**Background**
Survey and patrol crews need to see what lies beyond the next ridge, from sites with no runway. They want an unarmed, electric fixed-wing reconnaissance drone that is launched from a catapult rail and comes down by parachute. It carries a daylight zoom camera and a thermal camera. Production is 120 aircraft a year.

**Goals**
- Fly for 2 h at cruise on one charge.
- Point both cameras from 45° above the horizon to straight down, and to either side without a stop. Slew at 150°/s.
- Descend at no more than 5 m/s and land on turf without an undercarriage.
- Release the parachute even if main power is lost.

**Constraints**
- Wingspan at most 3.3 m; take-off mass at most 11.5 kg.
- For transport, no piece longer than 1.6 m.
- The existing launcher accelerates the aircraft at up to 7 g and lets it go at 18 m/s. Its claw hooks a 4 mm cross pin from behind, through an opening of 17 x 9 mm that is flush with the belly. A saddle supports the belly about 210 mm behind the pin.
- Wing load in gusts and turns: 4 g. Full control up to 30 m/s.
- Use outdoors from 0 to 40 °C in light rain, with surfaces up to 60 °C in the sun.
- The maker is a small unmanned-aircraft firm. It has or can call on machining, sheet-metal work, casting, plastics forming and moulding, printing, cutting, wire work and electronics assembly. It buys standard composite stock but has no lay-up room for large parts.

**Design reasoning**

**What the brief demands**

I size everything at 11.5 kg, or 113 N. Launch then needs 11.5 × 9.81 × 7 = 790 N at the pin. The pin lies below the centre of mass, which gives a couple of about 57 N m. Over the 208 mm to the saddle that is 274 N, which I take as 280 N: down on the pin, up on the rear frame. I allow 1.5 kN for the canopy's opening and 19 g for landing on turf. Both are estimates still to be tested.

**Shape, wing and energy**

1. **Tailless, with the propeller behind.** The cameras need the nose. A conventional tail would add about 0.20 m² on a 0.9 m arm (tail volume 0.5), and would give the parachute lines something to catch. A swept wing with a reflexed section and 3.5° of washout trims without it.

2. **A wing of 1.02 m² on a 3,000 mm span.** At 18 m/s it needs a lift coefficient of 113 / (198 × 1.02) = 0.56. With an assumed maximum of 0.95 it stalls near 14 m/s. A wing of 0.7 m² would stall near 17 m/s, too close to launch speed.

3. **Two packs of 324 Wh.** At 19 m/s and an assumed glide ratio of 14, drag takes 153 W. At 65% drive efficiency, plus 25 W for electronics, the draw is about 260 W. Two hours take 520 of 648 Wh; one pack would last 1.25 h. The packs lie far aft to balance the long nose, with the centre of mass about 51 mm ahead of the neutral point.

**An airframe without a lay-up room**

4. **Formed skins on a cut skeleton.** Moulded carbon shells would be stiffer, but we can't lay them up. Injection moulds over a metre long make no sense for 120 sets. So the fuselage, root fillets and centre wing are one upper and one lower shell of 1 mm polycarbonate. The panels have 0.6 mm skins. I don't trust so thin a sheet to form evenly over 1.26 m, so each skin is two lengths, butted on a 6 mm rib. Ribs, webs and frames are phenolic laminate.

5. **Carbon carries the bending.** Each panel's lift is 44 N per g, 552 mm outboard of the joint. At 4 g that is 97 N m. The 20 x 16 mm carbon joiner has a section modulus of 464 mm³ and sees 209 MPa. Spar caps of 12 x 1.5 mm, about 46 mm apart, see about 120 MPa. Glass tape inside the leading edge closes the nose against torsion.

6. **A wing joint that slides together.** Lift acts about 170 mm behind the joiner, so a pin 150 mm behind it takes the twist: 200 N at 4 g. One M4 screw from below locks each panel through its front stud. An electrical plug mates as the panel seats.

**Launch and parachute loads**

7. **A flush socket.** An aluminium plate under the battery tray holds the cross pin. Tray, frames and keel spread the pull into the belly. The rear frame takes the saddle and the packs' push of 2.66 × 9.81 × 7 = 183 N. If the claw bears only on the middle of its 9 mm span, the pin bends to about 300 MPa. The drawn ISO 2338 pin is unhardened and may yield; it must become a hardened ISO 8734.

8. **A 2.3 m annular canopy.** With a drag coefficient of 2.2 it lowers 11.5 kg at √(2 × 113 / (1.225 × 2.2 × 4.15)) = 4.5 m/s. Its four-leg bridle pulls on eyes in two 3 mm aluminium beams that also hold the wing's socket. At 750 N, 30° above level, a front eye sees 22 MPa across its hole but about 83 MPa where its neck bends; 6061-T6 yields near 240.

9. **A latch that load can't turn.** The hook's face is an arc about the servo's shaft. With 25 N from the pilot chute and friction of 0.3, turning needs 0.16 N m against 0.5 rated. A backup cell feeds this servo, which is set to open when its pulses stop.

**Cameras that must survive a belly landing**

10. **A rolling, tilting nose.** A turret under the belly would need retracting before each landing. Here a ball tilts in a yoke and the whole head rolls. A slip ring of 18 ways allows endless roll.

11. **Direct drive on both axes.** Reaching 150°/s in 0.1 s takes 26 rad/s².

| Axis | Needs | Motor, rated / peak | Bearings |
|---|---|---|---|
| Tilt | 0.08 N m (0.8 kg at 60 mm) | 0.1 / 0.25 N m | two 6801 |
| Roll | about 0.2 N m | 0.2 / 0.5 N m | two 6804 |

At 19 g the ball puts 75 N on each tilt bearing. The overhung head, about 1.7 kg, puts roughly 1.8 kN on the front roll bearing. Its static rating is about 2.3 kN.

12. **A head that comes off.** An O-ring seals its spigot, and two 400 N draw latches hold it. The canopy's opening pulls a 2 kg nose forward with about 260 N.

**Control and propulsion**

13. **Elevons.** Each is 358 mm long, with a chord from 70 down to 40 mm. At 30 m/s and a cautious hinge coefficient of 0.54, the moment is 551 × 0.0197 × 0.055 × 0.54 = 0.32 N m. The servo gives 0.5 rated and 1.5 peak through a 1:1 linkage on 24 mm arms.

14. **Folding blades.** The propeller is about 352 mm across. A fixed one could stand 176 mm below the axis at touchdown, where even the nose reaches only 88. A 1,000 W outrunner at 8,000 rpm gives 1.2 N m; cruise takes about a quarter of its power.

**Wiring**

Two packs in parallel feed a fused power module. A removable arming plug cuts the propeller's supply. One board makes 5, 8.2 and 12 V, with a different plug for each voltage. The motor controller's supply runs along the left side; the elevon servos' leads pass through holes in the ribs. The motor's leads have a guard past the bell and a plug, so the motor slides out of the tail.

**How the pieces are made**

- Shells and skins: polycarbonate formed on one-sided moulds, routed and painted. Each half must draw off its mould.
- Frames, ribs, webs and trays: laser-cut phenolic laminate with tabs, half laps and tenons that locate them.
- Hatches, sills, elevons, covers and ball shells: PA12 printed from powder, since their curved shapes need no tools.
- Nose fairings: injection-moulded ASA, 1.6 mm thick with 0.6° of draft on ribs and wells. One shape serves both sides.
- Gimbal structure, nose ring, motor mount, launch plate and bridle beams: aluminium 6061-T6, turned, milled or laser-cut. Propeller yoke: 7075-T6.
- Bought: carbon tubes and strips, blades, motors, servos, bearings, cameras, packs, most electronics and parachute.

**Assembly and service**

1. Slot frames, trays, rails and launch plate together; fit electronics and harness while all is open.
2. Pass the centre socket through, slide on the centre ribs and bond into the belly shell.
3. Fit the sills to the back shell and close the fuselage; add nose ring and root caps.
4. Slide in the motor and fit the propeller.
5. Build and balance the head, then latch it on.
6. Pack the parachute; load the packs through the front hatch, then stop them and strap the front one.
7. Build each panel in its lower skins, close it, hang the elevon and link the servo. Slide the panel on and lock it.

Packs, head, motor, elevon servos and elevons come out without opening a bonded shell.

**Check against the brief**

| Target | Verdict |
|---|---|
| Span 3.3 m | met: 3.0 m |
| Mass 11.5 kg | 10 kg estimated; to be weighed |
| 2 h | 2.5 h calculated, without climb or cold packs; to be flown |
| Longest piece 1.6 m | met: 1.43 m, joiner drawn out |
| Camera angles | range met with the fuselage level: 50° up, 90° down, endless roll; nose-up flight needs more tilt travel; thermal picture straight down to be tested |
| Slew 150°/s | to be tested |
| Descent 5 m/s | 4.5 m/s calculated, 4.7 at 40 °C; to be tested |
| Landing on turf | to be tested |
| Release without main power | to be tested |
| Launcher fit | met: 4 mm pin, 17 x 9 mm pocket, 208 mm to the rear frame |
| 7 g launch, 4 g wing load | to be proof-loaded |
| Control at 30 m/s | servo torque met: 0.32 of 0.5 N m; flutter and elevon reversal to be worked out, then tested |
| Rain and temperature | to be tested; the parachute hatch still needs a gasket and sealed bridle notches |

Weak spots still open:
- Polycarbonate skins are far less stiff than carbon, so wing twist needs an early test; too much calls for thicker skins. From 20 to 60 °C a panel's skin would grow 3.3 mm, which its carbon caps resist: buckling must be worked out.
- The nose reaches 88 mm below the axis and the belly under the wing about 67, so a level landing touches the nose first. The bridle must hang the aircraft slightly nose-up, by leg lengths still to be worked out; then the drooped wing tips, about 80 mm below the axis, touch first.
- The front roll bearing has little margin at landing: 19 g assumes 54 mm of give. With less, the bearings must stand more than 19 mm apart.
- Tilted fully down, the thermal window's edge stands 1.5 mm from the end of its slot, which cuts into any view beyond about 13° aft of the lens's axis. The slot must grow, for this and for the extra tilt travel.

design.py (build123d, millimetres) builds the pieces and their assembly, and ends with product, the parts list, where each made piece names the folder of its shop programs. Its other words: bodies: what moves as one, the first standing still; joins: how the copies of a body hold; joints: a tree, each at 0 in the pose drawn; stops: copies that meet at the end of a range; loops: pins that close a linkage; cables: drawn only; order: each copy with the way it comes from, and how far; show: about six seconds of the product at work; stands: false if it is held, hung or bolted down; yearly: how many are made in a year; spec: the ratings, loads, sizes and flows of such a product; drives: what moves each axis; balances: it walks, flies, swims or balances; tolerances: datums, sizes and fits that matter, by piece. Part 1 of 5:

FILE: design.py
"""Catapult-launched flying-wing camera drone: electric, unarmed, recovered by parachute.

x runs along the span, y aft from the nose, z up from the fuselage axis. Lofted skins and what is cut from
them are drawn in this frame; all other pieces stand on their own origin.

The airframe is a bonded monocoque. Fuselage, root fillets, centre wing and tail are one moulding above and one below;
each outer panel is two thin moulded shells on a spar with carbon caps.
"""

import functools
import math

from build123d import *


GLUE = 0.15
RIB_T, END_RIB_T, FRAME_T, BEAM_T = 1.5, 3, 2, 4
PRINT_GAP = 0.3
LEAD_IN, BEARING_GRIP = 0.4, 0.02  # bearing seats are N7

# Wing
HALF_SPAN = 1500
CENTRE_END, PANEL_ROOT = 240, 243
ROOT_LE, ROOT_TE = 333, 768
LE_SWEEP, TE_SWEEP = 24.6, 15.3
WING_Z, DROOP, DROOP_STRAIGHT = 26, 100, 0.35  # quarter chord at the root; fall to the tip, and the share of it that is plain anhedral
INCIDENCE, WASHOUT = 5.5, 3.5
THICKNESS, CAMBER, REFLEX_FROM = 0.11, 0.12, 0.8  # reflexed section
SKIN = 0.6
SKIN_SEAM = 0.05
INNER_RIB_X, RIB_X, FIFTH_RIB_X = 128, (430, 655, 870, 1030), 1250
SPLICE_RIB_T = 6  # a panel is too long for so thin a sheet: each skin is two lengths, butted on the third rib, filled and painted over
SPAR_CHORD, CAP_W, CAP_T = 0.28, 12, 1.5
SPAR_TENON_Z, SPAR_TENON_H, SPAR_TENON_R = 30, 20, 1  # where the spar's web enters the root rib
SEAM_TAPE, SEAM_TAPE_T, SEAM_TAPE_X = 0.035, 0.3, (108, 1488)  # share of the chord, thickness, first and last x
REAR_WEB_AHEAD, TENON_H = 13, 4  # ahead of the hinge; of the hinge ribs' tenons
CABLE_CHORD, CABLE_HOLE = 0.46, 12

# Wing joint
JOINER_Y, JOINER_Z, JOINER_D, JOINER_BORE, JOINER_GRIP = 500, 24, 20, 16, 200
SOCKET_D, SOCKET_BORE = 23, 20.08
LOCK_Y, LOCK_Z, LOCK_X, LOCK_WELL, LOCK_BLOCK_X = 356, 36, 224, 16, 212
PIN_Y, PIN_Z = 650, 7
STUD_D, STUD_REACH, STUD_COLLAR, STUD_THREAD, STUD_TAIL, STUD_FLAT = 8, 25, 12, 6, 10, 2.2
LOCK_THREAD, LOCK_SCREW_L = 4, 16
BUSH_D, BUSH_FLANGE = 11, 14
PLUG_D, PLUG_L, ROOT_PLUG_Y, ROOT_PLUG_Z = 12, 14, 548, 21
PITOT_X, PITOT_Z, PITOT_TIP, PITOT_L, PITOT_D = 226, 46.2, 266, 120, 4
FRONT_WAY_Y, FRONT_WAY_Z = 440, 30  # cable hole ahead of the joiner

# Underside covers: x, y, width, length, corner radius
COVER_LAP, COVER_T = 6, 1.6
ANTENNA_COVER = (175, 416, 80, 112, 9)
FRONT_CAP = (115, 320, 26, 26, 13)
REAR_CAP = (108, 650, 36, 36, 18)
COMPASS_AT, COMPASS_SIDES, COMPASS_SKEW, COMPASS_HOLE = (804, 721), (74, 83), 132, 36  # a parallelogram: its first side follows the leading edge

# Elevons. In the hinge's frame x points aft, y up and z outboard.
HINGE_X, HINGE_SWEEP, ELEVON_CHORD, ELEVON_L = 1062, 20, 72, 358
ELEVON_GAP, ELEVON_COVE, ELEVON_WALL, ELEVON_THROW = 2, 5.5, 1, 25
ELEVON_TRIM = 10
WIRE_D, WIRE_SEAT, WIRE_HOLE, WIRE_GRIP, WIRE_CHAMFER = 2.5, 2.55, 2.8, 7, 0.6
ELEVON_BUSH_D, ELEVON_BUSH_L, ELEVON_FLOAT = 4, 5, 1
HORN_R, HORN_Z, HORN_T = 24, 43, 3
SERVO_L, SERVO_T, SERVO_H, SERVO_OFFSET, SERVO_LUGS, SERVO_HOLES = 36, 15, 30, 9, 49, 43
SERVO_SPLINE, SERVO_LUG_DROP, SERVO_LUG_T, FLAT_LUG_W = 4, 8, 2, 8
SERVO_AT = (-66, 1.5)
SERVO_FRAME = (-108, -42, 31, 93)  # fore, aft, inboard, outboard
SERVO_RIM, SERVO_SCREW_EDGE, SERVO_COVER_T, SERVO_HEADROOM = 3.5, 8, 1.5, 0.7
LEAD_SOCKET, LEAD_PLUG_H, LEAD_POCKET = (7, 11, 7), 4, (15, 62, 81, -3)  # the pocket's length, inboard and outboard wall and floor
LINK_BALL, LINK_OFFSET, LINK_L, LINK_THREAD = 5, 4, 16, 8

# Fuselage rows: y, half width, depth of the belly, height of the back, fullness
HULL = ((268, 80, 80, 80, 2), (470, 74, 69, 79, 2.3), (720, 69, 63, 73, 2.3), (890, 58, 58, 58, 2))
HULL_FRONT, HULL_END = HULL[0][0], HULL[-1][0]
SHELL = 1
LINING, COWL_GAP = SHELL + GLUE, 0.2  # the outside of a formed shell is the less exact one
FILLET_X, FILLET_SHARE = 94, 1 / 3  # where the root fillets end on the wing, and how much of the fuselage's height beyond the wing they take
FAIRING_FADE, SEAM_LIP, SEAM_RISE = (10, 35), 2.5, 6  # behind the wing, their width and height die away into the lip on which the halves are bonded
ROOT_CAP_Z, ROOT_CAP_LAND = (10, 60), 1
FRONT_FRAME_Y, MAIN_FRAME_Y, BATTERY_FRAME_Y, BULKHEAD_Y, REAR_FRAME_Y, TAIL_FRAME_Y = 281, 515, 620, 693, 759, 880  # rear faces
MAIN_FRAME_TOP, CHEEK_T, CHEEK_WAIST, CHEEK_LOW_Y = 42, 3, 23, 605
BRIDLE_EYES, EYE_R, EYE_D, EYE_MOUTH, EYE_SLOT, BRIDLE_NOTCH_Y = ((JOINER_Y, 61), (677, 54)), 9, 6, 8, (5.4, 23), 730
TRAY_W, TRAY_TOP, TAB_W, DECK_TOP, DECK_W, FLOOR_TOP = 56, -50, 24, 19, 116, -29
WAY_X, WAY_Z, WAY_D, SIGNAL_WAY_D, LOW_WAY = 53, -17, 13, 7, (47, -40)  # cable holes low in the frames
LAUNCH_Y, LAUNCH_BOSS, LAUNCH_HIGH = 553, 22, 13  # the boss ends flush with the belly
LAUNCH_L, LAUNCH_W, LAUNCH_T, LAUNCH_PITCH = 100, 34, 6, (20, 80)  # from frame to frame
LAUNCH_POCKET, LAUNCH_PIN, LAUNCH_PIN_AT = (17, 9, 10.5), (18, 4), (3, 9)  # length, width, depth; length, diameter; ahead of the middle, below the tray
INLET_Y, INLET_L, INLET_W = 800, 80, 24
VENT_Y, VENT_Z, VENT_R, VENT_L, VENT_WALL, VENT_HOLE = 845, -16, 13, 28, 2.5, 10
HATCH_HALF, HATCH_R, SILL_LAP, SILL_LEDGE, SILL_T = 47, 12, 6, 4, 2.2
# Hatches: front, rear, and half the width at each
BATTERY_HATCH, CHUTE_HATCH = (290, 654, HATCH_HALF, HATCH_HALF), (700, 871, 58, 51)
HATCH_SCREW_IN, HATCH_BRIDGE_Y, HATCH_GRIP_Y, GASKET_SEAT, GASKET_W, GASKET_T = 9, 480, 626, SHELL + 1, 3, 1.5
TONGUE_W, TONGUE_T, TONGUE_REACH, CHUTE_SWING, CHUTE_AWAY = 24, 2.2, 4, 60, 150  # the hatch swings up on its tongue, and leaves
BAY_FRONT, BAY_INSET, BAY_DRAFT, BAY_LEAN, BAY_WALL = 721, 5.5, 2, 20, 1
LAP_FOOT, LAP_FALL = 37, 5.5  # where the sill's lap ends on the sides: its height in front, and its slope
LATCH_X, LATCH_Z, LATCH_TURN, LATCH_PIN_D, LATCH_PIN_L = 0, 33, 90, 4, 6
HOOK_RIB, TONGUE_RIB, TONGUE_L, RIB_SWEEP = (6, 9, 48), (4, 7, 40), 17, 12  # thickness, depth and half width of each; the room that the rear one swings through
ARMING_Y, ARMING_D = 675, 16

# Equipment
# The packs lie far aft, against the long nose: the centre of mass stands a seventh of the mean chord ahead of the neutral point at y = 610.
PACK_W, PACK_H, PACK_L, PACK_R, PACK_EDGE, PACK_PAD, PACK_PLAY, PACK_LOAD_Y = 82, 59, 145, 10, 3, 2, 2, 385
PACK_Y = [REAR_FRAME_Y - FRAME_T - PACK_L / 2 - k * (PACK_L + PACK_PAD) for k in (1, 0)]
TRAY_WINDOWS, TRAY_WINDOW = (320, 395, 722), (54, 32)
TAPE_W, TAPE_T, TAPE_Y = 50, 0.5, (310, 750)
PACK_Z = TRAY_TOP + TAPE_T
RAIL_X, RAIL_W, RAIL_Z, RAIL_MOUTH, RAIL_FLARE = PACK_W / 2 + 1, 9, -33, 470, (6, 35)
STRAP_W, STRAP_T, STRAP_Y = 20, 1, 476
STOP_W, STOP_T, STOP_SCREW_X = 20, 8, 19
STOP_INSERT, STOP_INSERT_FLANGE, STOP_INSERT_SEAT = (5, 3.8), (10, 1), 5.1  # diameter and length of barrel and flange
CUSHION_W, CUSHION_T, CUSHION_FOOT, CUSHION_SQUEEZE = 98, 12, -6, 1
STOP_Y = PACK_Y[0] - (PACK_L + STOP_W) / 2
BOARD_W, BOARD_L, BOARD_T, BOARD_AT, BOARD_EDGE, BOARD_CORNER = 62, 118, 1.6, (-25, 577), 4, 3
BOARD_PLUGS = {"battery": (10, 52), "5 V": (25, 28.5), "radio": (25, 14), "nose": (25, 1.25), "right": (25, -18.5), "left": (25, -34.5),
               "pulses": (13, -54), "latch": (-1, -54), "backup": (-14, -54)}
PILOT_AT, PILOT_PITCH, STANDOFF_H = (33, 546), 30.5, 6
RECEIVER_AT, RADIO_AT, CELL_AT = (33, 596), (36, 652), (-36, 654)
MODULE_SIZE, MODULE_Z = (56, 40, 20), 36.5
CONTROLLER_Y, CONTROLLER_SIZE, TIE_PITCH, TIE_W, TIE_T, TIE_SLOT = 812, (32, 72, 15), 40, 4.8, 1.2, 4.2
CHUTE_PLAY, DIPOLE_SIZE, DIPOLE_X = 1, (10, 60, 1), 33
DROGUE_Y, DROGUE_D, DROGUE_H, DROGUE_TOP = 792, 60, 17, 58

# Tail and propeller
TAIL = ((58, 890), (53.5, 922), (43.5, 955), (34, 988), (29.5, 1022), (29, 1058))  # radius, y
TAIL_END, TAIL_BLEND = TAIL[-1][1], 40
MOUNT_R, MOUNT_T, MOTOR_PCD, MOTOR_D, MOTOR_SHAFT = TAIL[-1][0] - SHELL - 0.1, 8, 30, 42, 6
MOUNT_BORE, MOUNT_VENT, MOUNT_VENT_R, MOUNT_SINK = 12, 6, 20.5, (7.5, 4.2)
OUTLET_Y, OUTLET_SIZE, OUTLET_X = 1027, (32, 5.5), (-14, -4.7, 4.7, 14)  # slots in the back, over the motor
DUCT_Y, DUCT_W, DUCT_R, DUCT_WALL, MOTOR_PLUG_AT = (990, 1041), 12, 22.2, 1, (955, -17)
HUB_Y, HUB_L, HUB_W, HUB_T, HUB_FLOOR, HUB_CORNER = 1061, 64, 14, 13, 2, 2
PIVOT_X, PIVOT_Z, PIVOT_D, BLADE_ROOT_W, BLADE_ROOT_R, BLADE_PLAY, BLADE_SWING = 26, 7.2, 3, 8, 5, 0.1, 90
SPINNER_R, SPINNER_L, SPANNER_R, SHAFT_FLAT = 11, 9, 6.25, 2.5
# Blade rows: aft of the pivot, outward, chord, thickness, pitch angle
BLADE = ((7, 1, 7, 7, 0), (16, 8, 10, 6, 20), (27, 13, 17, 4, 32), (50, 12.5, 25, 3.2, 27), (80, 10, 26, 2.6, 20), (110, 7, 21, 2, 16), (135, 4, 13, 1.5, 13), (150, 2, 4, 1, 12))

# Sensor nose
NOSE_R, NOSE_TAPER_Y, NOSE_END_Y, NOSE_END_R, NOSE_WALL = 88, 180, 232, 81.5, 1.6
AXIS_HEIGHT = NOSE_R
DRAFT, LINER_T, BAFFLE_T, LUG_T, WELL_D, WELL_FLOOR = 0.6, 1.5, 1.1, 2.2, 6.5, 2  # of the moulded fairings
BALL_HALF, BALL_SIDE, BALL_GAP, BALL_FLAT, SLOT_END = 46, 2, 1.5, 76, 136
WINDOW_SEAT, WINDOW_T = 70, 2
DAY_Z, DAY_WINDOW, THERMAL_Z, THERMAL_WINDOW = 20, 42, -32, 30
TILT_UP, TILT_DOWN = 50, 90
RING_Y, RING_R, RING_BORE, RING_LAP, COLLAR_L = 246, 80, 148, 10, 12
LATCH_ANGLES, CATCH_W, CATCH_T, CATCH_PITCH = (115, 295), 14, 1.2, 7
CATCH_SCREW_AT, KEEPER_SCREW_AT, CATCH_PIVOT, CATCH_TAIL, LOOP_ENDS, LOOP_Z, LOOP_WIRE = 6, -8, (13, 7), (28, 4.5), (-3.4, 19), 4.2, 2  # aft of the joint, and off the ring
MOUNT_BORE_R, MOUNT_FLOOR_Y, MOUNT_FLOOR_T, COLLAR_STEP = 71.5, 260, 2.5, 1
SEAL_Y, SEAL_CORD, SEAL_GLAND = 249, 1.5, 1.3  # ahead of the latches' threads
BREATHER_HOLE, BREATHER_D, BREATHER_T, DIAPHRAGM_GRIP, DIAPHRAGM_T = 40, 50, 0.3, 0.4, 0.5
GUIDE_R, GUIDE_L, GUIDE_REACH, DOWEL_D, DOWEL_SEAT, NOSE_PLUG_AT = 77, 20, 11, 3, 3.1, (-40, 40)  # the pin enters before plug and seal
CRADLE_HALF, CRADLE_WALL, CRADLE_L, CRADLE_BOTTOM, CRADLE_FLOOR, CRADLE_TOP = BALL_HALF - BALL_SIDE, 6, 64, -14, 4, 17
DAY_SCREWS, THERMAL_SCREWS, CRADLE_WAY, GYRO_AT = ((-20, -18), (20, 18)), ((0, -12), (0, 16)), (-29, 4), (-29, 22)
SHELL_SCREW, STOP_R, STOP_ANGLE, BUFFER_PAST, BUFFER_D, BUFFER_L = (28, 12), 21, 31, 14, 6, 3  # the screws lie outside the arms' ends
TRUNNION_D, TRUNNION_BORE, TRUNNION_FLANGE, TRUNNION_T, TRUNNION_SCREW_R, TRUNNION_THREAD = 12, 6, 32, 4, 11.5, 10
ARM_X, ARM_T, ARM_R, ARM_BOSS, ARM_HIGH, ARM_LIP, ARM_REBATE = 50, 6, 26, 44, 16, 1.5, 1
ARM_SLOT, ARM_WELL, ARM_SCREW_Z = (66, 40, 24), 35, 16  # middle, length and width of the window
TILT_BEARING, TILT_MOTOR, TILT_MOTOR_AT, TILT_HUB = (12, 21, 5), (24, 38, 7), 8, 10.5  # 6801
ENCODER_HEAD, ENCODER_R, WEIGHT_BORE, TRIM_Y, TRIM_SIZE = (6, 10, 7), 14.7, 25, 84, (25, 25, 4)
CAP_WALL, CAP_LAP, CAP_R, CAP_WAY = 1.2, 6, 85.5, (71, 25, 7)  # of the arms' caps; the way's x, angle and size
YOKE_Y, YOKE_T, YOKE_W, YOKE_HOLE, LUG_SCREW = 181, 8, 44, (29, 16), (47, 6)
ROLL_BEARING, ROLL_BEARING_Y, ROLL_MOTOR, ROLL_MOTOR_Y, ROLL_HUB = (20, 32, 7), (196, 215), (30, 50, 10), 225, 15  # 6804
SHAFT_FLANGE, SHAFT_FLANGE_T, SHAFT_SCREW_R, SHAFT_BORE, SHAFT_END_Y, PILOT_L = 40, 5, 15, 8, 246, 3
HOUSING_END_Y, HOUSING_FLANGE, HOUSING_FLANGE_T, ROLL_COVER_T = 248, 86, 4, 2
REGISTER_D, REGISTER_L, ROLL_COVER_D = 80, 1.5, 79.85  # centres the cover, and with it encoder head and slip ring
ISOLATOR_COUNT, ISOLATOR_R, ISOLATOR_D, ISOLATOR_H, ISOLATOR_THREAD, ISOLATOR_STUD = 8, 34, 15, 10, 4, 10
SLIP_RING_D, SLIP_RING_L, SLIP_RING_SCREW_R, SLIP_STUB, SLIP_STUB_L, DRIVER_L = 12.4, 26, 10.5, 5, 11, 7

# Screw threads: pitch and clearance hole
PITCH = {2: 0.4, 3: 0.5, 4: 0.7, 5: 0.8, 6: 1, 8: 1.25}
CLEAR = {2: 2.2, 3: 3.4, 4: 4.5, 5: 5.5, 6: 6.4, 8: 8.1}
SINK = 2.24  # head of ISO 10642 over its thread
INSERT_L = {3: 6}
TAPPING_PILOT, TAPPING_CLEAR, TAPPING_DEPTH = 2.3, 3.2, 11

UP, DOWN, AFT, FORE, RIGHT, LEFT = (0, 0, 1), (0, 0, -1), (0, 1, 0), (0, -1, 0), (1, 0, 0), (-1, 0, 0)
UPPER, LOWER = 1, -1
STANDING = (Align.CENTER, Align.CENTER, Align.MIN)
HANGING = (Align.CENTER, Align.CENTER, Align.MAX)


# ---------------------------------------------------------------- Frames and common features


def tan(degrees):
    return math.tan(math.radians(degrees))


def polar(radius, degrees):
    return radius * math.cos(math.radians(degrees)), radius * math.sin(math.radians(degrees))


def steps(start, end, count):
    return [start + (end - start) * k / count for k in range(count + 1)]


def facing(way, x=0, y=0, z=0):
    """A frame whose z points that way; its x stays to the right, or points aft if z lies along the span."""
    return Plane((x, y, z), x_dir=AFT if abs(way[0]) == 1 else RIGHT, z_dir=way)


def radial(radius, degrees, z):
    return Plane((*polar(radius, degrees), z), x_dir=UP, z_dir=(*polar(1, degrees), 0))


def within(frame, inner):
    """A frame that is given inside another."""
    return Plane(frame.location * inner.location)


def flipped(vector):
    x, y, z = vector
    return Vector(-x, y, z)


def both(frame):
    """Left and right place of a piece that is symmetric about its own XZ plane."""
    return [Plane(flipped(frame.origin), x_dir=flipped(frame.x_dir), z_dir=flipped(frame.z_dir)), frame]


def both_flat(frame, thickness):
    """Left and right place of a flat piece."""
    return [Plane(flipped(frame.offset(thickness).origin), x_dir=flipped(frame.x_dir), z_dir=-flipped(frame.z_dir)), frame]


def mirrored(piece):
    with BuildPart() as left:
        mirror(piece, about=Plane.YZ)
    return left.part


def smooth(points):
    return Edge.make_spline([Vector(p) for p in points], parameters=steps(0, 1, len(points) - 1))


def between(one, other):
    """The closed outline between two rows of points that run the same way."""
    return Wire([smooth(one), Edge.make_line(one[-1], other[-1]), smooth(other[::-1]), Edge.make_line(other[0], one[0])])


def revolved(outline, mode=Mode.ADD):
    """Adds a body of revolution, given as (radius, z), to the piece in hand."""
    with BuildSketch(Plane.XZ) as half:
        Polygon(*outline, align=None)
    revolve(half.sketch, axis=Axis.Z, mode=mode)


def block(xs, ys, zs, mode=Mode.ADD, frame=Plane.XY):
    with Locations(frame.location * Pos(min(xs), min(ys), min(zs))):
        Box(abs(xs[1] - xs[0]), abs(ys[1] - ys[0]), abs(zs[1] - zs[0]), align=Align.MIN, mode=mode)


def boss(frames, diameter, height, mode=Mode.ADD):
    with Locations(*frames):
        Cylinder(diameter / 2, height, align=STANDING, mode=mode)


def bore(frames, diameter, depth):
    with Locations(*frames):
        Cylinder(diameter / 2, depth, align=HANGING, mode=Mode.SUBTRACT)


def countersink(frames, thread, depth):
    with Locations(*frames):
        CounterSinkHole(CLEAR[thread] / 2, SINK * thread / 2, depth, counter_sink_angle=90)


def lead_in(frames, diameter):
    with Locations(*frames):
        Cone(diameter / 2 - 0.5, diameter / 2 + LEAD_IN, LEAD_IN + 0.5, align=HANGING, mode=Mode.SUBTRACT)


def tap_drill_depth(thread, depth):
    return depth + 4 * PITCH[thread]


def blind_thread(frames, thread, depth):
    bore(frames, thread, depth)
    bore(frames, thread - PITCH[thread], tap_drill_depth(thread, depth))


def upright(sketch, mode):
    """Trims the piece in hand by a plan outline, as a router or a punch does."""
    extrude(sketch, amount=200, both=True, mode=mode)


# ---------------------------------------------------------------- The lines of the wing


def leading_edge(x):
    return ROOT_LE + (x - PANEL_ROOT) * tan(LE_SWEEP)


def trailing_edge(x):
    return ROOT_TE + (x - PANEL_ROOT) * tan(TE_SWEEP)


def chord_y(x, share):
    return leading_edge(x) + share * (trailing_edge(x) - leading_edge(x))


def core_z(x, y, face):
    """Height of the inside of the upper or lower skin; face 0 is the camber line."""
    chord = trailing_edge(x) - leading_edge(x)
    s = min(max((y - leading_edge(x)) / chord, 0), 1)
    out = (x - PANEL_ROOT) / (HALF_SPAN - PANEL_ROOT)
    fall = DROOP * out * (DROOP_STRAIGHT + (1 - DROOP_STRAIGHT) * out)
    half = 5 * THICKNESS * (0.2969 * math.sqrt(s) - 0.126 * s - 0.3516 * s**2 + 0.2843 * s**3 - 0.1036 * s**4)  # NACA four-digit thickness
    camber = CAMBER * s * (1 - s) * (REFLEX_FROM - s)
    return WING_Z - fall + chord * (camber + face * half - (s - 0.25) * tan(INCIDENCE - WASHOUT * out)) + face * SKIN_SEAM


def skin_point(x, share, face, lift=0):
    """A point that stands lift outside the inside of a skin; the trailing edge is cut upright."""
    before, here, after = (Vector(x, chord_y(x, s), core_z(x, chord_y(x, s), face)) for s in (max(share - 1e-6, 0), share, min(share + 1e-6, 1)))
    along = (after - before).normalized()
    return here + Vector(0, -along.Z * (1 - share), along.Y) * face * lift


def skin_line(x, face, lift=0, shares=(0, 1)):
    return [skin_point(x, t * t, face, lift) for t in steps(math.sqrt(shares[0]), math.sqrt(shares[1]), 14)]


def wing_layer(face, lifts, span, shares=(0, 1)):
    return Solid.make_loft([between(*(skin_line(x, face, lift, shares) for lift in lifts)) for x in steps(*span, 6)])


def wing_core(span, shares, lift=-GLUE):
    return Solid.make_loft([between(*(skin_line(x, face, lift, shares) for face in (UPPER, LOWER))) for x in steps(*span, 6)])


def level(frame, along, across, face):
    """Where a skin crosses the y axis of an upright frame, at its x = along and z = across."""
    height = 0
    for _ in range(5):
        point = frame.origin + frame.x_dir * along + frame.y_dir * height + frame.z_dir * across
        height += (core_z(point.X, point.Y, face) - point.Z) / frame.y_dir.Z
    return height


def plate_edge(frame, thickness, stations, face, inset=GLUE):
    """The edge of a square-cut plate that stands under a skin."""
    return [(s, face * (min(face * level(frame, s, t, face) for t in (0, thickness)) - inset)) for s in stations]


def plate_face(frame, thickness, stations, inset=GLUE):
    return Face(between(*(plate_edge(frame, thickness, stations, face, inset) for face in (UPPER, LOWER))))


def rib_stations(nose, tail, start=0.1):
    return [nose + (tail - nose) * t * t for t in steps(start, 1, 16)]


def crossing(frame, line, across=0):
    """How far along a frame's x axis it crosses another upright frame's XY plane."""
    return (line.origin - frame.origin - frame.z_dir * across).dot(line.z_dir) / frame.x_dir.dot(line.z_dir)


def skin_plane(x, y):
    """The tangent plane on the inside of the lower skin; its z points into the wing."""
    rise_x, rise_y = (core_z(x + dx, y + dy, LOWER) - core_z(x, y, LOWER) for dx, dy in ((1, 0), (0, 1)))
    return Plane((x, y, core_z(x, y, LOWER)), x_dir=(1, 0, rise_x), z_dir=(-rise_x, -rise_y, 1))


def rib_frame(x):
    return facing(RIGHT, x)


def web_frame(x, y, sweep, thickness):
    """Upright along a swept line, with the plate centred on it."""
    return Plane((x, y, 0), x_dir=(*polar(1, sweep), 0), z_dir=(*polar(1, sweep - 90), 0)).offset(-thickness / 2)


def hinge_frame():
    inner = Vector(HINGE_X, trailing_edge(HINGE_X) - ELEVON_CHORD)
    outer = inner + Vector(polar(ELEVON_L, HINGE_SWEEP))
    behind = inner + Vector(polar(ELEVON_CHORD / 2, HINGE_SWEEP + 90))
    inner, outer, behind = (Vector(p.X, p.Y, core_z(p.X, p.Y, 0)) for p in (inner, outer, behind))
    along = (outer - inner).normalized()
    return Plane(inner, x_dir=behind - inner - along * (behind - inner).dot(along), z_dir=along)


HINGE = hinge_frame()
SPAR_SWEEP = math.degrees(math.atan(chord_y(1, SPAR_CHORD) - chord_y(0, SPAR_CHORD)))
SPAR = web_frame(PANEL_ROOT, chord_y(PANEL_ROOT, SPAR_CHORD), SPAR_SWEEP, RIB_T)
CAP = SPAR.offset((RIB_T - CAP_W) / 2)
REAR_WEB = web_frame(HINGE_X, HINGE.origin.Y - REAR_WEB_AHEAD / polar(1, HINGE_SWEEP)[0], HINGE_SWEEP, RIB_T)
TIP = Plane((HALF_SPAN, leading_edge(HALF_SPAN), 0), x_dir=(*polar(1, HINGE_SWEEP + 90), 0), z_dir=(*polar(1, HINGE_SWEEP), 0))
TIP_RIB = TIP.offset(-END_RIB_T)
INNER_HINGE_RIB = HINGE.offset(-ELEVON_GAP - END_RIB_T)
OUTER_HINGE_RIB = HINGE.offset(ELEVON_L + ELEVON_GAP)
TRAILING = web_frame(PANEL_ROOT, ROOT_TE, TE_SWEEP, 0)
JOINER_END, SPLICE_X = PANEL_ROOT + JOINER_GRIP, RIB_X[2] + SPLICE_RIB_T / 2
SERVO = within(HINGE, facing(UP, *SERVO_AT, HORN_Z + HORN_T + SERVO_SPLINE))
TRIMMED = Plane.XY.rotated((0, 0, ELEVON_TRIM))
SERVO_LID = SERVO_AT[1] + SERVO_T / 2 + SERVO_HEADROOM


# ---------------------------------------------------------------- The lines of the fuselage


def fair(rows, y):
    """The other values of the rows at y, on the fair curve through them."""
    weights = [math.prod((y - other[0]) / (row[0] - other[0]) for other in rows if other is not row) for row in rows]
    return [sum(w * row[k] for w, row in zip(weights, rows)) for k in range(1, len(rows[0]))]


def hull_row(y):
    """Half width, belly, back and fullness at y; behind its last row the fuselage runs smoothly into the round tail."""
    t = min(max((y - HULL_END) / TAIL_BLEND, 0), 1)
    share, (radius,) = t * t * (3 - 2 * t), fair([row[::-1] for row in TAIL], y)
    return [(1 - share) * body + share * tail for body, tail in zip(fair(HULL, y), (radius, radius, radius, 2))]


def hull_x(y, z, inset=0):
    half, belly, back, fullness = hull_row(y)
    return (half - inset) * (1 - (abs(z) / ((back if z > 0 else belly) - inset)) ** fullness) ** (1 / fullness)


def hull_top(y):
    return hull_row(y)[2]


def hull_point(y, face, angle, inset=0):
    """The angle counts from the right side toward the back or the belly."""
    half, belly, back, fullness = hull_row(y)
    c, s = polar(1, angle)
    reach = (abs(c) ** fullness + abs(s) ** fullness) ** (-1 / fullness)
    return Vector((half - inset) * reach * c, y, face * ((back if face == UPPER else belly) - inset) * reach * s)


def hull_line(y, face, inset=0):
    return [hull_point(y, face, angle, inset) for angle in steps(0, 180, 18)]


def hull_layer(face, insets, length):
    return Solid.make_loft([between(*(hull_line(y, face, inset) for inset in insets)) for y in steps(*length, 8)])


def hull_outline(y, inset):
    return Wire([smooth(hull_line(y, UPPER, inset)), smooth(hull_line(y, LOWER, inset)[::-1])])


def hull_body(inset, length):
    return Solid.make_loft([hull_outline(y, inset) for y in steps(*length, 4)])


def fillet_start(y, face, angle, height, lift):
    """A root fillet's foot on the fuselage, and the corner where the foot's tangent reaches a height."""
    foot, near = (hull_point(y, face, a, SHELL - lift) for a in (angle, angle - 0.01))
    return foot, foot + (near - foot) * ((height - foot.Z) / (near - foot).Z)


def wing_fillet(share, face, lift):
    """At a share of the chord: the foot's angle, and the fillet's foot, corner and end."""
    corner = Vector(RING_R, 0, 0)
    for _ in range(6):
        mould, wing = (skin_point(corner.X, share, face, k) for k in (0, lift))
        high = hull_row(wing.Y)[2 if face == UPPER else 1]
        angle = math.degrees(math.asin(FILLET_SHARE + (1 - FILLET_SHARE) * face * mould.Z / high))
        foot, corner = fillet_start(wing.Y, face, angle, wing.Z, lift)
    return angle, foot, corner, skin_point(FILLET_X, share, face, lift)


def tail_fillet(share, face, lift):
    """The same at a share of the way from the trailing edge to the tail's end."""
    first_angle, _, first_corner, first_end = wing_fillet(1, face, lift)
    aft = share * (TAIL_END - first_corner.Y)
    wide, high = (math.exp(-aft / length) for length in FAIRING_FADE)
    angle = high * first_angle + (1 - high) * math.degrees(math.asin(SEAM_RISE / hull_row(first_corner.Y + aft)[0]))
    foot, corner = fillet_start(first_corner.Y + aft, face, angle, high * first_corner.Z + (1 - high) * face * (SKIN_SEAM + lift), lift)
    end = corner + (first_end - first_corner) * wide + Vector(SEAM_LIP + SHELL, 0, 0) * (1 - wide)
    edge = tail_fillet(share, face, 0)[-1] if lift else end  # it is cut upright
    return angle, foot, corner, Vector(edge.X, edge.Y, end.Z)


@functools.cache
def moulding_faces(face, lift):
    """One side of the back or belly, lift outside its mould: the fuselage, and on each hand a fillet and the centre wing."""
    zones = [[wing_fillet(t * t, face, lift) for t in steps(0, 1, 14)], [tail_fillet(t * (0.15 + 0.85 * t), face, lift) for t in steps(0, 1, 24)]]

    def lengthwise(point):
        return Wire([smooth([point(*station) for station in zone]) for zone in zones])

    body = [lengthwise(lambda angle, foot, *_: hull_point(foot.Y, face, angle + k * (180 - 2 * angle), SHELL - lift)) for k in steps(0, 1, 16)]
    blend = [lengthwise(lambda _, foot, corner, end: foot * (1 - k) ** 2 + corner * 2 * k * (1 - k) + end * k**2) for k in steps(0, 1, 6)]
    wing = [Wire([smooth(skin_line(x, face, lift))]) for x in steps(FILLET_X, CENTRE_END, 2)]
    right = [*Shell.make_loft(blend).faces(), *Shell.make_loft(wing).faces()]
    return [*Shell.make_loft(body).faces(), *right, *[patch.mirror(Plane.YZ) for patch in right]]


def moulding_rim(face, lift):
    edges = [edge for patch in moulding_faces(face, lift) for edge in patch.edges()]
    middles = [edge @ 0.5 for edge in edges]
    return [edge for edge, middle in zip(edges, middles) if sum((middle - other).length < 0.01 for other in middles) == 1]


@functools.cache
def moulding(face):
    rim = [Face.make_surface_from_curves(*pair) for pair in zip(moulding_rim(face, 0), moulding_rim(face, SHELL))]
    with BuildPart() as shell:
        add(Solid(Shell([*moulding_faces(face, 0), *moulding_faces(face, SHELL), *rim])))
        block((-200, 200), (0, HULL_FRONT + GLUE), (-100, 100), Mode.SUBTRACT)
    return shell.part


# ---------------------------------------------------------------- Wing skins and covers


def cover_plan(cover, inset=0, hand=1):
    x, y, width, length, corner = cover
    with BuildSketch() as plan:
        with Locations((hand * x, y)):
            if width == 2 * corner:
                Circle(corner - inset)
            else:
                RectangleRounded(width - 2 * inset, length - 2 * inset, corner - inset / 2)
    return plan.sketch


def round_plan(x, y, diameter):
    return cover_plan((x, y, diameter, diameter, diameter / 2))


def slot_plan(x, y, length, width):
    """It lies fore and aft."""
    with BuildSketch() as slot:
        with Locations((x, y)):
            SlotOverall(length, width, rotation=90)
    return slot.sketch


def hinge_plan(fore, aft, inboard, outboard, height=0, corner=3):
    """A rectangle of the hinge's frame, seen from above."""
    corners = [HINGE.from_local_coords((x, height, z)) for x, z in ((fore, inboard), (aft, inboard), (aft, outboard), (fore, outboard))]
    with BuildSketch() as plan:
        Polygon(*[(p.X, p.Y) for p in corners], align=None)
        fillet(plan.vertices(), corner)
    return plan.sketch


def servo_opening(inset=0):
    fore, aft, inboard, outboard = SERVO_FRAME
    rim = SERVO_RIM + inset
    return hinge_plan(fore + rim, aft - rim, inboard + rim, outboard - rim, SERVO_LID + 3, 4 - inset)


SKIN_SPANS = {"inner": (PANEL_ROOT, SPLICE_X - SKIN_SEAM), "outer": (SPLICE_X + SKIN_SEAM, HALF_SPAN + 10)}


@functools.cache
def inner_skin(face):
    with BuildPart() as skin:
        add(wing_layer(face, (0, SKIN), SKIN_SPANS["inner"]))
    return skin.part


@functools.cache
def outer_skin(face):
    with BuildPart() as skin:
        add(wing_layer(face, (0, SKIN), SKIN_SPANS["outer"]))
        block((-100, 300), (-200, 200), (0, 200), Mode.SUBTRACT, TIP)
        upright(hinge_plan(-ELEVON_COVE, 2 * ELEVON_CHORD, -ELEVON_GAP, ELEVON_L + ELEVON_GAP, corner=2.5), Mode.SUBTRACT)
        if face == UPPER:
            upright(servo_opening(), Mode.SUBTRACT)
    return skin.part


def make_right_inner_upper_skin():
    return inner_skin(UPPER)


def make_left_inner_upper_skin():
    return mirrored(inner_skin(UPPER))


def make_right_inner_lower_skin():
    return inner_skin(LOWER)


def make_left_inner_lower_skin():
    with BuildPart() as skin:
        add(inner_skin(LOWER))
        upright(round_plan(*COMPASS_AT, COMPASS_HOLE), Mode.SUBTRACT)
    return mirrored(skin.part)


def make_right_outer_upper_skin():
    return outer_skin(UPPER)


def make_left_outer_upper_skin():
    return mirrored(outer_skin(UPPER))


def make_right_outer_lower_skin():
    return outer_skin(LOWER)


def make_left_outer_lower_skin():
    return mirrored(outer_skin(LOWER))


def underside_cover(plan, pad, wall=SHELL):
    """A plate taped over an opening in the wing's underside, with a pad that enters it."""
    box, under = plan.bounding_box(), wall + COWL_GAP
    with BuildPart() as plate:
        add(wing_layer(LOWER, (under, under + COVER_T), (box.min.X - 10, box.max.X + 10), (0.02, 0.98)))
        upright(plan, Mode.INTERSECT)
        boss([skin_plane(box.center().X, box.center().Y).offset(-under - 0.7)], pad, under + 1.2)
    return plate.part


def make_antenna_cover():
    return underside_cover(cover_plan(ANTENNA_COVER), 34)


def make_compass_cover():
    along, across = (Vector(polar(side / 2, angle)) for side, angle in zip(COMPASS_SIDES, (LE_SWEEP, COMPASS_SKEW)))
    with BuildSketch() as plan:
        Polygon(*[Vector(COMPASS_AT) + along * a + across * b for a, b in ((-1, -1), (1, -1), (1, 1), (-1, 1))], align=None)
    return mirrored(underside_cover(plan.sketch, 28, SKIN))


def make_front_inspection_cap():
    return mirrored(underside_cover(cover_plan(FRONT_CAP), FRONT_CAP[2] - 2 * COVER_LAP - 1))


def make_rear_inspection_cap():
    return underside_cover(cover_plan(REAR_CAP), REAR_CAP[2] - 2 * COVER_LAP - 1)


# ---------------------------------------------------------------- Wing structure


def rib_face(x, thickness, start=0.1, tail=None):
    return plate_face(rib_frame(x), thickness, rib_stations(leading_edge(x + thickness), tail or chord_y(x, 0.95), start))


def rib_window(x, thickness, fore, aft):
    """A lightening hole between two shares of the chord."""
    with BuildSketch() as window:
        add(plate_face(rib_frame(x), thickness, steps(chord_y(x, fore), chord_y(x, aft), 4), inset=6.5))
        fillet(window.vertices(), 2.5)
    return window.sketch


def round_holes(*holes):
    for x, y, diameter in holes:
        with Locations((x, y)):
            Circle(diameter / 2, mode=Mode.SUBTRACT)


JOINER_HOLE = (JOINER_Y, JOINER_Z, SOCKET_D + 0.2)
PLUG_HOLE = (ROOT_PLUG_Y, ROOT_PLUG_Z, PLUG_D + 0.2)


def behind_tape(x, thickness, tail):
    """Where a rib begins, as rib_stations counts it."""
    return math.sqrt((chord_y(x + thickness, SEAM_TAPE) + 0.6 - leading_edge(x + thickness)) / (tail - leading_edge(x + thickness)))


def make_inner_rib():
    with BuildPart() as rib:
        with BuildSketch():
            add(rib_face(INNER_RIB_X, RIB_T, behind_tape(INNER_RIB_X, RIB_T, chord_y(INNER_RIB_X, 0.95))))
            for shares in ((0.08, 0.3), (0.63, 0.75)):
                add(rib_window(INNER_RIB_X, RIB_T, *shares), mode=Mode.SUBTRACT)
            round_holes(JOINER_HOLE, (ROOT_PLUG_Y, ROOT_PLUG_Z, CABLE_HOLE), (FRONT_WAY_Y, FRONT_WAY_Z, CABLE_HOLE))
        extrude(amount=RIB_T)
    return rib.part


def joint_rib(x, lock_hole, pin_hole, flat=0):
    """flat: how far ahead of their middle the studs' holes are flattened."""
    with BuildPart() as rib:
        with BuildSketch():
            add(rib_face(x, END_RIB_T))
            for shares in ((0.13, 0.24), (0.53, 0.59)):
                add(rib_window(x, END_RIB_T, *shares), mode=Mode.SUBTRACT)
            round_holes(JOINER_HOLE, PLUG_HOLE, (LOCK_Y, LOCK_Z, lock_hole), (PIN_Y, PIN_Z, pin_hole))
            if x == PANEL_ROOT:
                notch(rib_frame(x), END_RIB_T, SPAR, RIB_T, [SPAR_TENON_Z + face * (SPAR_TENON_H / 2 + GLUE) for face in (UPPER, LOWER)])
            if flat:
                with Locations((LOCK_Y - flat, LOCK_Z), (PIN_Y - flat, PIN_Z)):
                    Rectangle(2, lock_hole, align=(Align.MAX, Align.CENTER))
        extrude(amount=END_RIB_T)
    return rib.part


def make_end_rib():
    return joint_rib(CENTRE_END - END_RIB_T, STUD_D + 0.6, BUSH_D + 0.2)


def make_root_rib():
    return joint_rib(PANEL_ROOT, STUD_THREAD + 0.2, STUD_THREAD + 0.2, STUD_FLAT + 0.1)


def rib_thickness(x):
    return SPLICE_RIB_T if x == RIB_X[2] else RIB_T


def notch(frame, thickness, plate, plate_thickness, heights):
    """Cuts the room for a plate that crosses the plate in hand at a slant."""
    ends = [crossing(frame, plate.offset(side), across) for side in (0, plate_thickness) for across in (0, thickness)]
    with Locations((min(ends) - GLUE, min(heights))):
        Rectangle(max(ends) - min(ends) + 2 * GLUE, abs(heights[1] - heights[0]), align=Align.MIN, mode=Mode.SUBTRACT)


def lap_height(x, web):
    """The floor of the half lap where the rib at x crosses a web."""
    return core_z(x, crossing(rib_frame(x), web), 0)


def cap_edge(stations, face, depth):
    return plate_edge(CAP, CAP_W, stations, face, GLUE + depth)


def panel_rib(x, ahead_of_elevon=False):
    frame, thickness = rib_frame(x), rib_thickness(x)
    at_spar = crossing(SPAR, frame)
    tail = crossing(frame, REAR_WEB.offset(RIB_T + GLUE)) if ahead_of_elevon else chord_y(x, 0.95)
    with BuildPart() as rib:
        with BuildSketch():
            add(rib_face(x, thickness, behind_tape(x, thickness, tail), tail))
            for web in (SPAR,) if ahead_of_elevon else (SPAR, REAR_WEB):
                notch(frame, thickness, web, RIB_T, (lap_height(x, web) + GLUE, -200))
            for face in (UPPER, LOWER):
                seat = face * min(face * z for _, z in cap_edge((at_spar - 4, at_spar + thickness + 4), face, CAP_T + GLUE))
                notch(frame, thickness, CAP, CAP_W, (seat, face * 200))
            cable_y = chord_y(x, CABLE_CHORD)
            round_holes((cable_y, core_z(x, cable_y, 0), CABLE_HOLE))
            if x < JOINER_END:
                round_holes(JOINER_HOLE)
            else:
                add(rib_window(x, thickness, 0.08, 0.22), mode=Mode.SUBTRACT)
            if x < RIB_X[3]:
                add(rib_window(x, thickness, 0.52, 0.62), mode=Mode.SUBTRACT)
        extrude(amount=thickness)
    return rib.part


def make_socket_rib():
    return panel_rib(RIB_X[0])


def make_second_rib():
    return panel_rib(RIB_X[1])


def make_third_rib():
    return panel_rib(RIB_X[2])


def make_fourth_rib():
    return panel_rib(RIB_X[3])


def make_fifth_rib():
    return panel_rib(FIFTH_RIB_X, ahead_of_elevon=True)


def nose_line(x, lift):
    """Round the leading edge, from the lower skin to the upper."""
    lower, upper = ([skin_point(x, t * t, face, lift) for t in steps(0, math.sqrt(SEAM_TAPE), 6)] for face in (LOWER, UPPER))
    return [*lower[:0:-1], (lower[0] + upper[0]) / 2, *upper[1:]]


@functools.cache
def make_seam_tape(inboard, outboard):
    """Glass tape, laid wet behind the leading edge's seam: it closes the wing's nose against torsion."""
    with BuildPart() as tape:
        add(Solid.make_loft([between(nose_line(x, -GLUE), nose_line(x, -GLUE - SEAM_TAPE_T)) for x in steps(inboard + GLUE, outboard - GLUE, 6)]))
    return tape.part


def web_stations(frame, thickness):
    """Along a web, from the root rib to the tip rib."""
    root = max(crossing(frame, rib_frame(PANEL_ROOT + END_RIB_T), across) for across in (0, thickness))
    tip = min(crossing(frame, TIP_RIB, across) for across in (0, thickness))
    return steps(root + GLUE, tip - GLUE, 12)


def web_laps(web, ribs):
    for x in ribs:
        notch(web, RIB_T, rib_frame(x), rib_thickness(x), (lap_height(x, web), 200))


def make_spar_web():
    """The panel's socket crosses it at a slant, and is bonded in all round with fillets of thickened epoxy."""
    stations = web_stations(SPAR, RIB_T)
    socket = crossing(SPAR, facing(AFT, y=JOINER_Y), RIB_T / 2)
    with BuildPart() as web:
        with BuildSketch():
            add(Face(between(*(cap_edge(stations, face, CAP_T + GLUE) for face in (UPPER, LOWER)))))
            web_laps(SPAR, (*RIB_X, FIFTH_RIB_X))
            with Locations((stations[0], SPAR_TENON_Z)):
                RectangleRounded(2 * END_RIB_T, SPAR_TENON_H, SPAR_TENON_R)
            with Locations((socket, JOINER_Z)):
                Ellipse((SOCKET_D + RIB_T + 2 * GLUE) / 2 / polar(1, SPAR_SWEEP)[1], SOCKET_D / 2 + 2 * GLUE, mode=Mode.SUBTRACT)
        extrude(amount=RIB_T)
    return web.part


WEB_REAR = RIB_T / 2 - REAR_WEB_AHEAD + 0.5  # in the hinge's frame


def make_rear_web():
    with BuildPart() as web:
        with BuildSketch():
            add(plate_face(REAR_WEB, RIB_T, web_stations(REAR_WEB, RIB_T)))
            web_laps(REAR_WEB, RIB_X)
            for rib in (INNER_HINGE_RIB, OUTER_HINGE_RIB):  # mortises, which set both ends of the hinge
                middle, along = (REAR_WEB.to_local_coords(rib.from_local_coords((-REAR_WEB_AHEAD, 0, END_RIB_T / 2 + k))) for k in (0, 1))
                with Locations((middle.X, middle.Y)):
                    Rectangle(END_RIB_T + 2 * GLUE, TENON_H + 2 * GLUE, rotation=math.degrees(math.atan2(along.Y - middle.Y, along.X - middle.X)), mode=Mode.SUBTRACT)
        extrude(amount=RIB_T)
    return web.part


def make_spar_cap(face):
    """A pultruded strip, sprung to the wing's droop as it is bonded."""
    stations = web_stations(CAP, CAP_W)
    with BuildPart() as cap:
        with BuildSketch():
            add(Face(between(cap_edge(stations, face, 0), cap_edge(stations, face, CAP_T))))
        extrude(amount=CAP_W)
    return cap.part


def hinge_rib(frame):
    with BuildPart() as rib:
        with BuildSketch():
            add(plate_face(frame, END_RIB_T, steps(WEB_REAR, crossing(frame, TRAILING) - 14, 5)))
            with Locations((WEB_REAR, 0)):
                Rectangle(2 * RIB_T, TENON_H)
            round_holes((0, 0, WIRE_SEAT))
        extrude(amount=END_RIB_T)
    return rib.part


def make_inner_hinge_rib():
    return hinge_rib(INNER_HINGE_RIB)


def make_outer_hinge_rib():
    return hinge_rib(OUTER_HINGE_RIB)


WIRE_REACH = (TIP_RIB.origin - HINGE.origin).dot(TIP.z_dir) / HINGE.z_dir.dot(TIP.z_dir)


def wire_way():
    """The hole in the tip rib by which the hinge wire goes in, and in which pliers grip its end."""
    wire = TIP_RIB.to_local_coords(HINGE.offset(WIRE_REACH + END_RIB_T / 2).origin)
    return wire.X, wire.Y, WIRE_GRIP


def make_tip_rib():
    with BuildPart() as rib:
        with BuildSketch():
            add(plate_face(TIP_RIB, END_RIB_T, rib_stations(0, crossing(TIP, TRAILING) - 12)))
            round_holes(wire_way())
        extrude(amount=END_RIB_T)
    return rib.part


def carbon_tube(diameter, inside, length, plug=0):
    with BuildPart() as tube:
        Cylinder(diameter / 2, length, align=STANDING)
        chamfer(tube.edges().filter_by(GeomType.CIRCLE), 0.5)
        Cylinder(inside / 2, length - plug, align=STANDING, mode=Mode.SUBTRACT)
    return tube.part


def make_centre_socket():
    return carbon_tube(SOCKET_D, SOCKET_BORE, 2 * CENTRE_END)


def make_panel_socket():
    return carbon_tube(SOCKET_D, SOCKET_BORE, JOINER_GRIP + 3, plug=2.8)


def make_joiner():
    return carbon_tube(JOINER_D, JOINER_BORE, 2 * JOINER_GRIP)


JOINER_STOP = PANEL_ROOT - JOINER_GRIP - 0.2


def make_joiner_stop():
    return carbon_tube(JOINER_D, JOINER_BORE, 2 * JOINER_STOP)


# The stud's collar sets the gap between the wings. The lock screw goes right through it, and the flat on its tail keeps that thread upright.
STUD_GAP = PANEL_ROOT - CENTRE_END
STUD_R = STUD_D / 2 - 0.03
STUD_CROSS = facing(AFT, 0, STUD_R, PANEL_ROOT - LOCK_X)
STUD_TIP = STUD_GAP + STUD_REACH
STUD_PIN = [(STUD_R - 1, STUD_TIP), (STUD_R, STUD_TIP - 1), (STUD_R, STUD_GAP), (STUD_COLLAR / 2, STUD_GAP)]
STUD_END = [(STUD_THREAD / 2 - 0.7, -STUD_TAIL), (STUD_THREAD / 2, 0.7 - STUD_TAIL), (STUD_THREAD / 2, 0), (STUD_COLLAR / 2, 0)]


def make_wing_stud():
    with BuildPart() as stud:
        revolved([(0, -STUD_TAIL), *STUD_END, *STUD_PIN[::-1], (0, STUD_TIP)])
        bore([STUD_CROSS.offset(1)], LOCK_THREAD, STUD_D + 2)
        block((-STUD_D, -STUD_FLAT), (-STUD_D, STUD_D), (-STUD_TAIL, 0), Mode.SUBTRACT)
    return stud.part


BUSH_OUTSIDE = [(BUSH_D / 2 - 0.4, END_RIB_T), (BUSH_D / 2, END_RIB_T - 0.4), (BUSH_D / 2, 0), (BUSH_FLANGE / 2, 0), (BUSH_FLANGE / 2, -2)]
BUSH_INSIDE = [(STUD_D / 2 + 0.55, END_RIB_T), (STUD_D / 2 + 0.05, END_RIB_T - 0.5), (STUD_D / 2 + 0.05, -2)]


def make_pin_bush():
    with BuildPart() as bush:
        revolved(BUSH_OUTSIDE + BUSH_INSIDE[::-1])
    return bush.part

LOCK_SEAT = facing(DOWN, LOCK_X, LOCK_Y, LOCK_Z + STUD_D / 2 - LOCK_SCREW_L)


def lock_block(pitot):
    """The screw's head seats on it, and draws the stud down onto the floor of its bore."""
    outboard, way = CENTRE_END - END_RIB_T - GLUE, STUD_D + 0.5
    with BuildPart() as lock:
        add(wing_core((LOCK_BLOCK_X, outboard), (0.012, 0.125)))
        bore([facing(RIGHT, outboard, LOCK_Y, LOCK_Z - STUD_R + way / 2)], way, STUD_REACH)
        boss([LOCK_SEAT], LOCK_WELL - 1, 20, Mode.SUBTRACT)
        bore([LOCK_SEAT], CLEAR[LOCK_THREAD], LOCK_SCREW_L + 2)
        if pitot:
            bore([facing(FORE, PITOT_X, PITOT_TIP, PITOT_Z)], PITOT_D + 0.2, 2 * PITOT_L)
    return lock.part


def make_right_lock_block():
    return lock_block(pitot=True)


def make_left_lock_block():
    return mirrored(lock_block(pitot=False))


# ---------------------------------------------------------------- Elevons and their linkage


def elevon_section(z, wall=0):
    """A round nose about the hinge and two flanks that run to the trailing edge."""
    frame = HINGE.offset(z)
    chord = crossing(frame, TRAILING)
    radius = (level(frame, 0, 0, UPPER) - level(frame, 0, 0, LOWER)) / 2 + SKIN
    rise = level(frame, chord, 0, 0)
    reach = 0.72 if wall else 1
    half = radius + (SKIN - radius) * reach - wall
    nose = [Vector(*polar(radius - wall, angle), z) for angle in (84, 180, 276)]
    upper, lower = (Vector(chord * reach, rise * reach + face * half, z) for face in (UPPER, LOWER))
    return Wire([Edge.make_three_point_arc(*nose), Edge.make_line(nose[2], lower), Edge.make_line(lower, upper), Edge.make_line(upper, nose[0])])


@functools.cache
def make_right_elevon():
    walls = steps(0, ELEVON_L, 4)
    with BuildPart() as elevon:
        add(Solid.make_loft([elevon_section(z) for z in steps(0, ELEVON_L, 2)]))
        for inboard, outboard in zip(walls, walls[1:]):  # bays between cross walls
            add(Solid.make_loft([elevon_section(z, ELEVON_WALL) for z in steps(inboard + 3, outboard - 3, 2)]), mode=Mode.SUBTRACT)
        with BuildSketch(Plane.XY.offset(HORN_Z)):  # horn
            Polygon((-3.5, HORN_R), (1, 4), (26, 4), (3.2, HORN_R + 1.4), align=None)
            with Locations((0, HORN_R)):
                Circle(3.5)
                Circle(CLEAR[2] / 2, mode=Mode.SUBTRACT)
        extrude(amount=HORN_T)
        boss([Plane.XY], WIRE_HOLE, ELEVON_L, Mode.SUBTRACT)
        bore([facing(DOWN), facing(UP, z=ELEVON_L)], ELEVON_BUSH_D + 0.2, ELEVON_BUSH_L - ELEVON_GAP + ELEVON_FLOAT)
        boss([facing(UP, 8)], 4.5, ELEVON_L, Mode.SUBTRACT)  # lets the powder out
    return elevon.part


def make_left_elevon():
    with BuildPart() as elevon:
        mirror(make_right_elevon(), about=Plane.XZ)
    return elevon.part


WIRE_L = math.floor(WIRE_REACH + ELEVON_GAP + 2 * END_RIB_T)
# The bushes stand out of the elevon's ends and take its side thrust.
ELEVON_BUSHES = [HINGE.offset(z) for z in (ELEVON_FLOAT - ELEVON_GAP, ELEVON_L + ELEVON_GAP - ELEVON_FLOAT - ELEVON_BUSH_L)]


def make_hinge_wire():
    with BuildPart() as wire:
        Cylinder(WIRE_D / 2, WIRE_L, align=STANDING)
        chamfer(wire.edges().filter_by(GeomType.CIRCLE), WIRE_CHAMFER)
    return wire.part


SERVO_SCREWS = [within(HINGE, facing(AFT, x, SERVO_LID + SERVO_COVER_T, z))
                for x in (SERVO_FRAME[0] + SERVO_SCREW_EDGE, SERVO_FRAME[1] - SERVO_SCREW_EDGE)
                for z in (SERVO_FRAME[2] + SERVO_SCREW_EDGE, SERVO_FRAME[3] - SERVO_SCREW_EDGE)]
FLAT_LUGS = [facing(AFT, side * SERVO_HOLES / 2 - SERVO_OFFSET, SERVO_LUG_T / 2, SERVO_LUG_DROP) for side in (-1, 1)]
SERVO_SPAN = (HINGE_X + 30, HINGE_X + 150)
SERVO_SOCKET = within(HINGE, facing(AFT, SERVO_FRAME[0] + LEAD_POCKET[0] / 2, LEAD_POCKET[3], sum(LEAD_POCKET[1:3]) / 2))


def arm_slot(half):
    block((-half, half), (-6.5, 40), (-SERVO_SPLINE - HORN_T - 1.5, 0), Mode.SUBTRACT, SERVO)


@functools.cache
def make_right_servo_frame():
    fore, aft, inboard, outboard = SERVO_FRAME
    with BuildPart() as frame:
        add(wing_core(SERVO_SPAN, (0.2, 0.75)))
        block((fore, aft), (-30, 30), (inboard, outboard), Mode.INTERSECT, HINGE)
        block((fore + 2.5, aft - 2.5), (SERVO_LID, 30), (inboard + 2.5, outboard - 2.5), Mode.SUBTRACT, HINGE)
        block((fore + 3, aft - 3), (-30, -7), (inboard + 3, outboard - 3), Mode.SUBTRACT, HINGE)
        for length, floor, heights in ((SERVO_L, -20, (0, SERVO_H)), (SERVO_LUGS, -SERVO_LUG_T / 2, (SERVO_LUG_DROP - FLAT_LUG_W / 2, SERVO_LUG_DROP + FLAT_LUG_W / 2))):
            half = length / 2 + PRINT_GAP
            block((-SERVO_OFFSET - half, -SERVO_OFFSET + half), (floor, 20), (heights[0] - PRINT_GAP, heights[1] + PRINT_GAP), Mode.SUBTRACT, SERVO)
        arm_slot(9)
        block((fore - 1, fore + LEAD_POCKET[0]), (LEAD_POCKET[3], SERVO_LID), LEAD_POCKET[1:3], Mode.SUBTRACT, HINGE)  # for the lead and its plug
        bore(SERVO_SCREWS + [within(SERVO, lug) for lug in FLAT_LUGS], TAPPING_PILOT, TAPPING_DEPTH)
    return frame.part


def make_left_servo_frame():
    return mirrored(make_right_servo_frame())
